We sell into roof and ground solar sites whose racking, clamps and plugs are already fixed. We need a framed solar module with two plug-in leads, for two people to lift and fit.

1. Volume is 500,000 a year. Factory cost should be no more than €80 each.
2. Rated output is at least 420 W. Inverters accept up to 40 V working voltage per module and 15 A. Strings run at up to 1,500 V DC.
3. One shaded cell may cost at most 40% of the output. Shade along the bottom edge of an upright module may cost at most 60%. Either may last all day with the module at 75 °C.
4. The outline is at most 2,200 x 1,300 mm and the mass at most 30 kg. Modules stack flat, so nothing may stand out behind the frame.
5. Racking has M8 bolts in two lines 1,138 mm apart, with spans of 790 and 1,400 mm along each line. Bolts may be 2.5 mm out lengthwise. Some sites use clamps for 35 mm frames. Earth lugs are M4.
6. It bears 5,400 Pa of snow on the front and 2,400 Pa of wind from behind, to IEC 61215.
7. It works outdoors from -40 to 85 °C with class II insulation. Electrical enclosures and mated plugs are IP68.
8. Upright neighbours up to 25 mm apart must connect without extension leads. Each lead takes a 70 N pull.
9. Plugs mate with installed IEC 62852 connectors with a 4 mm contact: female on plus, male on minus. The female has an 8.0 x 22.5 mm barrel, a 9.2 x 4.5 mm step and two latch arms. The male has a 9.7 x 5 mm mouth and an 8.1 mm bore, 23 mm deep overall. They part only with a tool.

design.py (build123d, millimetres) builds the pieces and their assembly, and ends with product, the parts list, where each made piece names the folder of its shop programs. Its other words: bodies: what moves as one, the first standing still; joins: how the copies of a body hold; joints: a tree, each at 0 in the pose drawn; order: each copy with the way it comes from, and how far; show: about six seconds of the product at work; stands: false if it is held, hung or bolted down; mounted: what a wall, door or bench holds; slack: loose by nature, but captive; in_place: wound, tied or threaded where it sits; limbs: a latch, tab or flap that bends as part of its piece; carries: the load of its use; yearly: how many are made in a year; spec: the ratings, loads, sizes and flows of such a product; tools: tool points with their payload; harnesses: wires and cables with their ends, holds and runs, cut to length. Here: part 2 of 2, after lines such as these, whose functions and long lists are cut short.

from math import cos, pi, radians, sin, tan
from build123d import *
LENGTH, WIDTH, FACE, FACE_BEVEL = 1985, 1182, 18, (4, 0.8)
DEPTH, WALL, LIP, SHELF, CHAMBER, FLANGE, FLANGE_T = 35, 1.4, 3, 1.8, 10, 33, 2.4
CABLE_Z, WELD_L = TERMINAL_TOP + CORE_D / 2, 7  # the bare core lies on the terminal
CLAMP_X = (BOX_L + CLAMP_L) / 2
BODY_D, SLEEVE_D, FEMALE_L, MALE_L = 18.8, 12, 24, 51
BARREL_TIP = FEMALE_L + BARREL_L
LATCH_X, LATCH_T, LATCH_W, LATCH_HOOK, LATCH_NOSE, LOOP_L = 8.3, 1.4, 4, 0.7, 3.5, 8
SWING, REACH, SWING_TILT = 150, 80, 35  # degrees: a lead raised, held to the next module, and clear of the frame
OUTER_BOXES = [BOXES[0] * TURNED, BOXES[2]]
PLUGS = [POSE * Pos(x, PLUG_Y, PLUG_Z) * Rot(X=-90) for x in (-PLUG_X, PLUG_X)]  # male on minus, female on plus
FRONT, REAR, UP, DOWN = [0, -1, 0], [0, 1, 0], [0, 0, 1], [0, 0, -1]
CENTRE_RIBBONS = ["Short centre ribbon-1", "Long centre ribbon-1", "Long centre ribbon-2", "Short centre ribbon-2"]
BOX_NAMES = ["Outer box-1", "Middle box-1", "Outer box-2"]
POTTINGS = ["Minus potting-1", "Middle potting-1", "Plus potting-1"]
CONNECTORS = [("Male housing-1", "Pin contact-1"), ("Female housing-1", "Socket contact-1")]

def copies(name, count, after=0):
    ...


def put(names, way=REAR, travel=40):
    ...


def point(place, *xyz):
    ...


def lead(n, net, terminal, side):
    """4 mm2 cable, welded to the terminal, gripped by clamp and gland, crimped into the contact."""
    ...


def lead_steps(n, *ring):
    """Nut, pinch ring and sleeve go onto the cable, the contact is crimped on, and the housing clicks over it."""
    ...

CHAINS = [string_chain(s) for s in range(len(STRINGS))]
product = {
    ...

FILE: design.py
    "bodies": {"module": [],
               "minus plug": [*CONNECTORS[0], "Gland sleeve-1", "Pinch ring-1", "Gland nut-1"],
               "plus plug": [*CONNECTORS[1], "Gland sleeve-2", "Pinch ring-2", "Gland nut-2", "O-ring-1"]},
    "joints": [{"name": f"{pole} lead", "type": "hinge", "on": "module", "moves": f"{pole} plug", "slack": True,
                "at": point(box, CLAMP_X, 0, CABLE_Z), "range": [0, SWING],
                "axis": [sin(radians(SWING_TILT)), -side * cos(radians(SWING_TILT)), 0]}
               for pole, box, side in zip(("minus", "plus"), OUTER_BOXES, (-1, 1))],
    "limbs": [{"name": name, "of": "Female housing-1", "axis": [0, side, 0], "range": [0, 6],
               "at": point(PLUGS[1], side * (LATCH_X - LATCH_T / 2), 0, FEMALE_L + 0.2),
               "box": [[side * LATCH_X - 2, -LATCH_W, FEMALE_L + 0.2], [side * LATCH_X + 2, LATCH_W, BARREL_TIP]]}
              for name, side in (("latch", 1), ("second latch", -1))],
    "show": [{"move": {"minus lead": REACH}, "seconds": 2}, {"move": {"plus lead": REACH}, "seconds": 2},
             {"move": {"minus lead": 0, "plus lead": 0}, "seconds": 2}],
    "joins": [
        # Every soldered joint is SAC305 (Sn96.5 Ag3 Cu0.5), flowed at 245 C with no-clean flux
        *[[a, b, "solder"] for chain in CHAINS for these, those in zip(chain, chain[1:]) for a in these for b in those],
        ["Front encapsulant-1", "Glass-1", "glue"],
        ["Rear encapsulant-1", "Front encapsulant-1", "weld"],  # they melt and cross-link in the laminator
        ["Backsheet-1", "Rear encapsulant-1", "glue"],
        *[["Edge seal-1", other, "glue"]
          for other in (*copies("Long rail", 2), *copies("Short rail", 2), "Glass-1", "Backsheet-1")],
        *[[other, f"Corner key-{n}", "crimp"] for n, short, long in ((1, 1, 1), (2, 1, 2), (3, 2, 2), (4, 2, 1))
          for other in (f"Short rail-{short}", f"Long rail-{long}")],
        *[join for n, (box, fill) in enumerate(zip(BOX_NAMES, POTTINGS), 1) for join in (
            [box, "Backsheet-1", "glue"],  # the box seal is this glue
            [fill, box, "glue"],  # it also bonds to all that it covers
            [f"Lid-{n}", box, "snap"])],
        *[join for n, box in enumerate(BOX_NAMES, 1)
          for terminal, ribbon in ((f"Minus terminal-{n}", CENTRE_RIBBONS[n - 1]), (f"Plus terminal-{n}", CENTRE_RIBBONS[n]))
          for join in ([box, terminal, "stake"], [f"Bypass diode-{n}", terminal, "solder"], [ribbon, terminal, "solder"])],
        *[[f"Cable clamp-{n}", f"Outer box-{n}", "weld"] for n in (1, 2)],  # ultrasonic
        *[[contact, shell, "snap"] for shell, contact in CONNECTORS],
    ],
    "harnesses": [lead(1, "PV-", "Minus terminal-1", -1), lead(2, "PV+", "Plus terminal-3", 1)],
    "order": [
        # Stringing and lay-up: wires and cells in turn, each string onto the film, then the ribbons across them
        {"put": ["Glass-1"]},
        put(["Front encapsulant-1"]),
        *[step for n, chain in enumerate(CHAINS, 1) for step in (
            {"group": f"string {n}", "steps": [put(names, travel=1) for names in chain[1:-1]]},
            put([f"@string {n}"], travel=1))],
        put(copies("End ribbon", 6) + CENTRE_RIBBONS, travel=1),
        *[put([name], travel=15) for name in ("Rear encapsulant-1", "Backsheet-1")],
        # Framing
        {"put": ["Edge seal-1"], "in_place": "poured"},
        put(["Long rail-1"], [-1, 0, 0]),
        put(["Long rail-2"], [1, 0, 0]),
        *[step for n, side in ((1, 1), (2, -1)) for step in (
            {"group": f"keyed rail {n}", "steps": [{"put": [f"Short rail-{n}"]},
                                                   put([f"Corner key-{2 * n - 1}"], [-side, 0, 0], 60),
                                                   put([f"Corner key-{2 * n}"], [side, 0, 0], 60)]},
            put([f"@keyed rail {n}"], [0, 0, side], 60))],
        # Boxes: built aside with their diodes and leads, then bedded on; the ribbons are folded and soldered, the boxes potted and shut
        {"put": copies("Box seal", 3), "in_place": "poured"},
        *[step for n, (box, leads) in enumerate(zip(BOX_NAMES, (lead_steps(1), [], lead_steps(2, "O-ring-1"))), 1) for step in (
            {"group": f"diode unit {n}", "steps": [{"put": [f"Bypass diode-{n}"]},
                                                   put([f"Minus terminal-{n}", f"Plus terminal-{n}"], FRONT)]},
            {"group": f"box {n}", "steps": [{"put": [box]}, put([f"@diode unit {n}"]), *leads]},
            put([f"@box {n}"]))],
        {"put": POTTINGS, "in_place": "poured"},
        put(copies("Lid", 3)),
    ],
    "stands": False,
    # Eight M8 bolts hold it for the full snow load; the outer four do for 2400 Pa
    "mounted": copies("Long rail", 2),
    # Test loads of IEC 61215: snow 5400 Pa, wind 2400 Pa
    "carries": [{"on": ["Glass-1"], "newtons": round(pascals * LENGTH * WIDTH / 1e6), "way": way}
                for pascals, way in ((5400, REAR), (2400, FRONT))],
    "spec": {"size": [WIDTH, DEPTH, LENGTH], "grams": 27200, "volts": 35, "amps": 13.3, "hz": 0, "watts": 465,
             "ka": 0.014, "system_volts": 1500, "cooling": "AN", "ip": "IP68",  # the connectors only once mated
             # A tool squeezes both latches together, and a spanner frees the module
             "swap": {"pull": UP, "grip": "Female housing-1", "release": "latch", "live": False, "tools": True},
             "mates": [["Female housing-1", "PV female"], ["Male housing-1", "PV male"],
                       *[[name, face] for name in copies("Long rail", 2) for face in ("bolt slots 9x14", "earthing holes")]]},
}
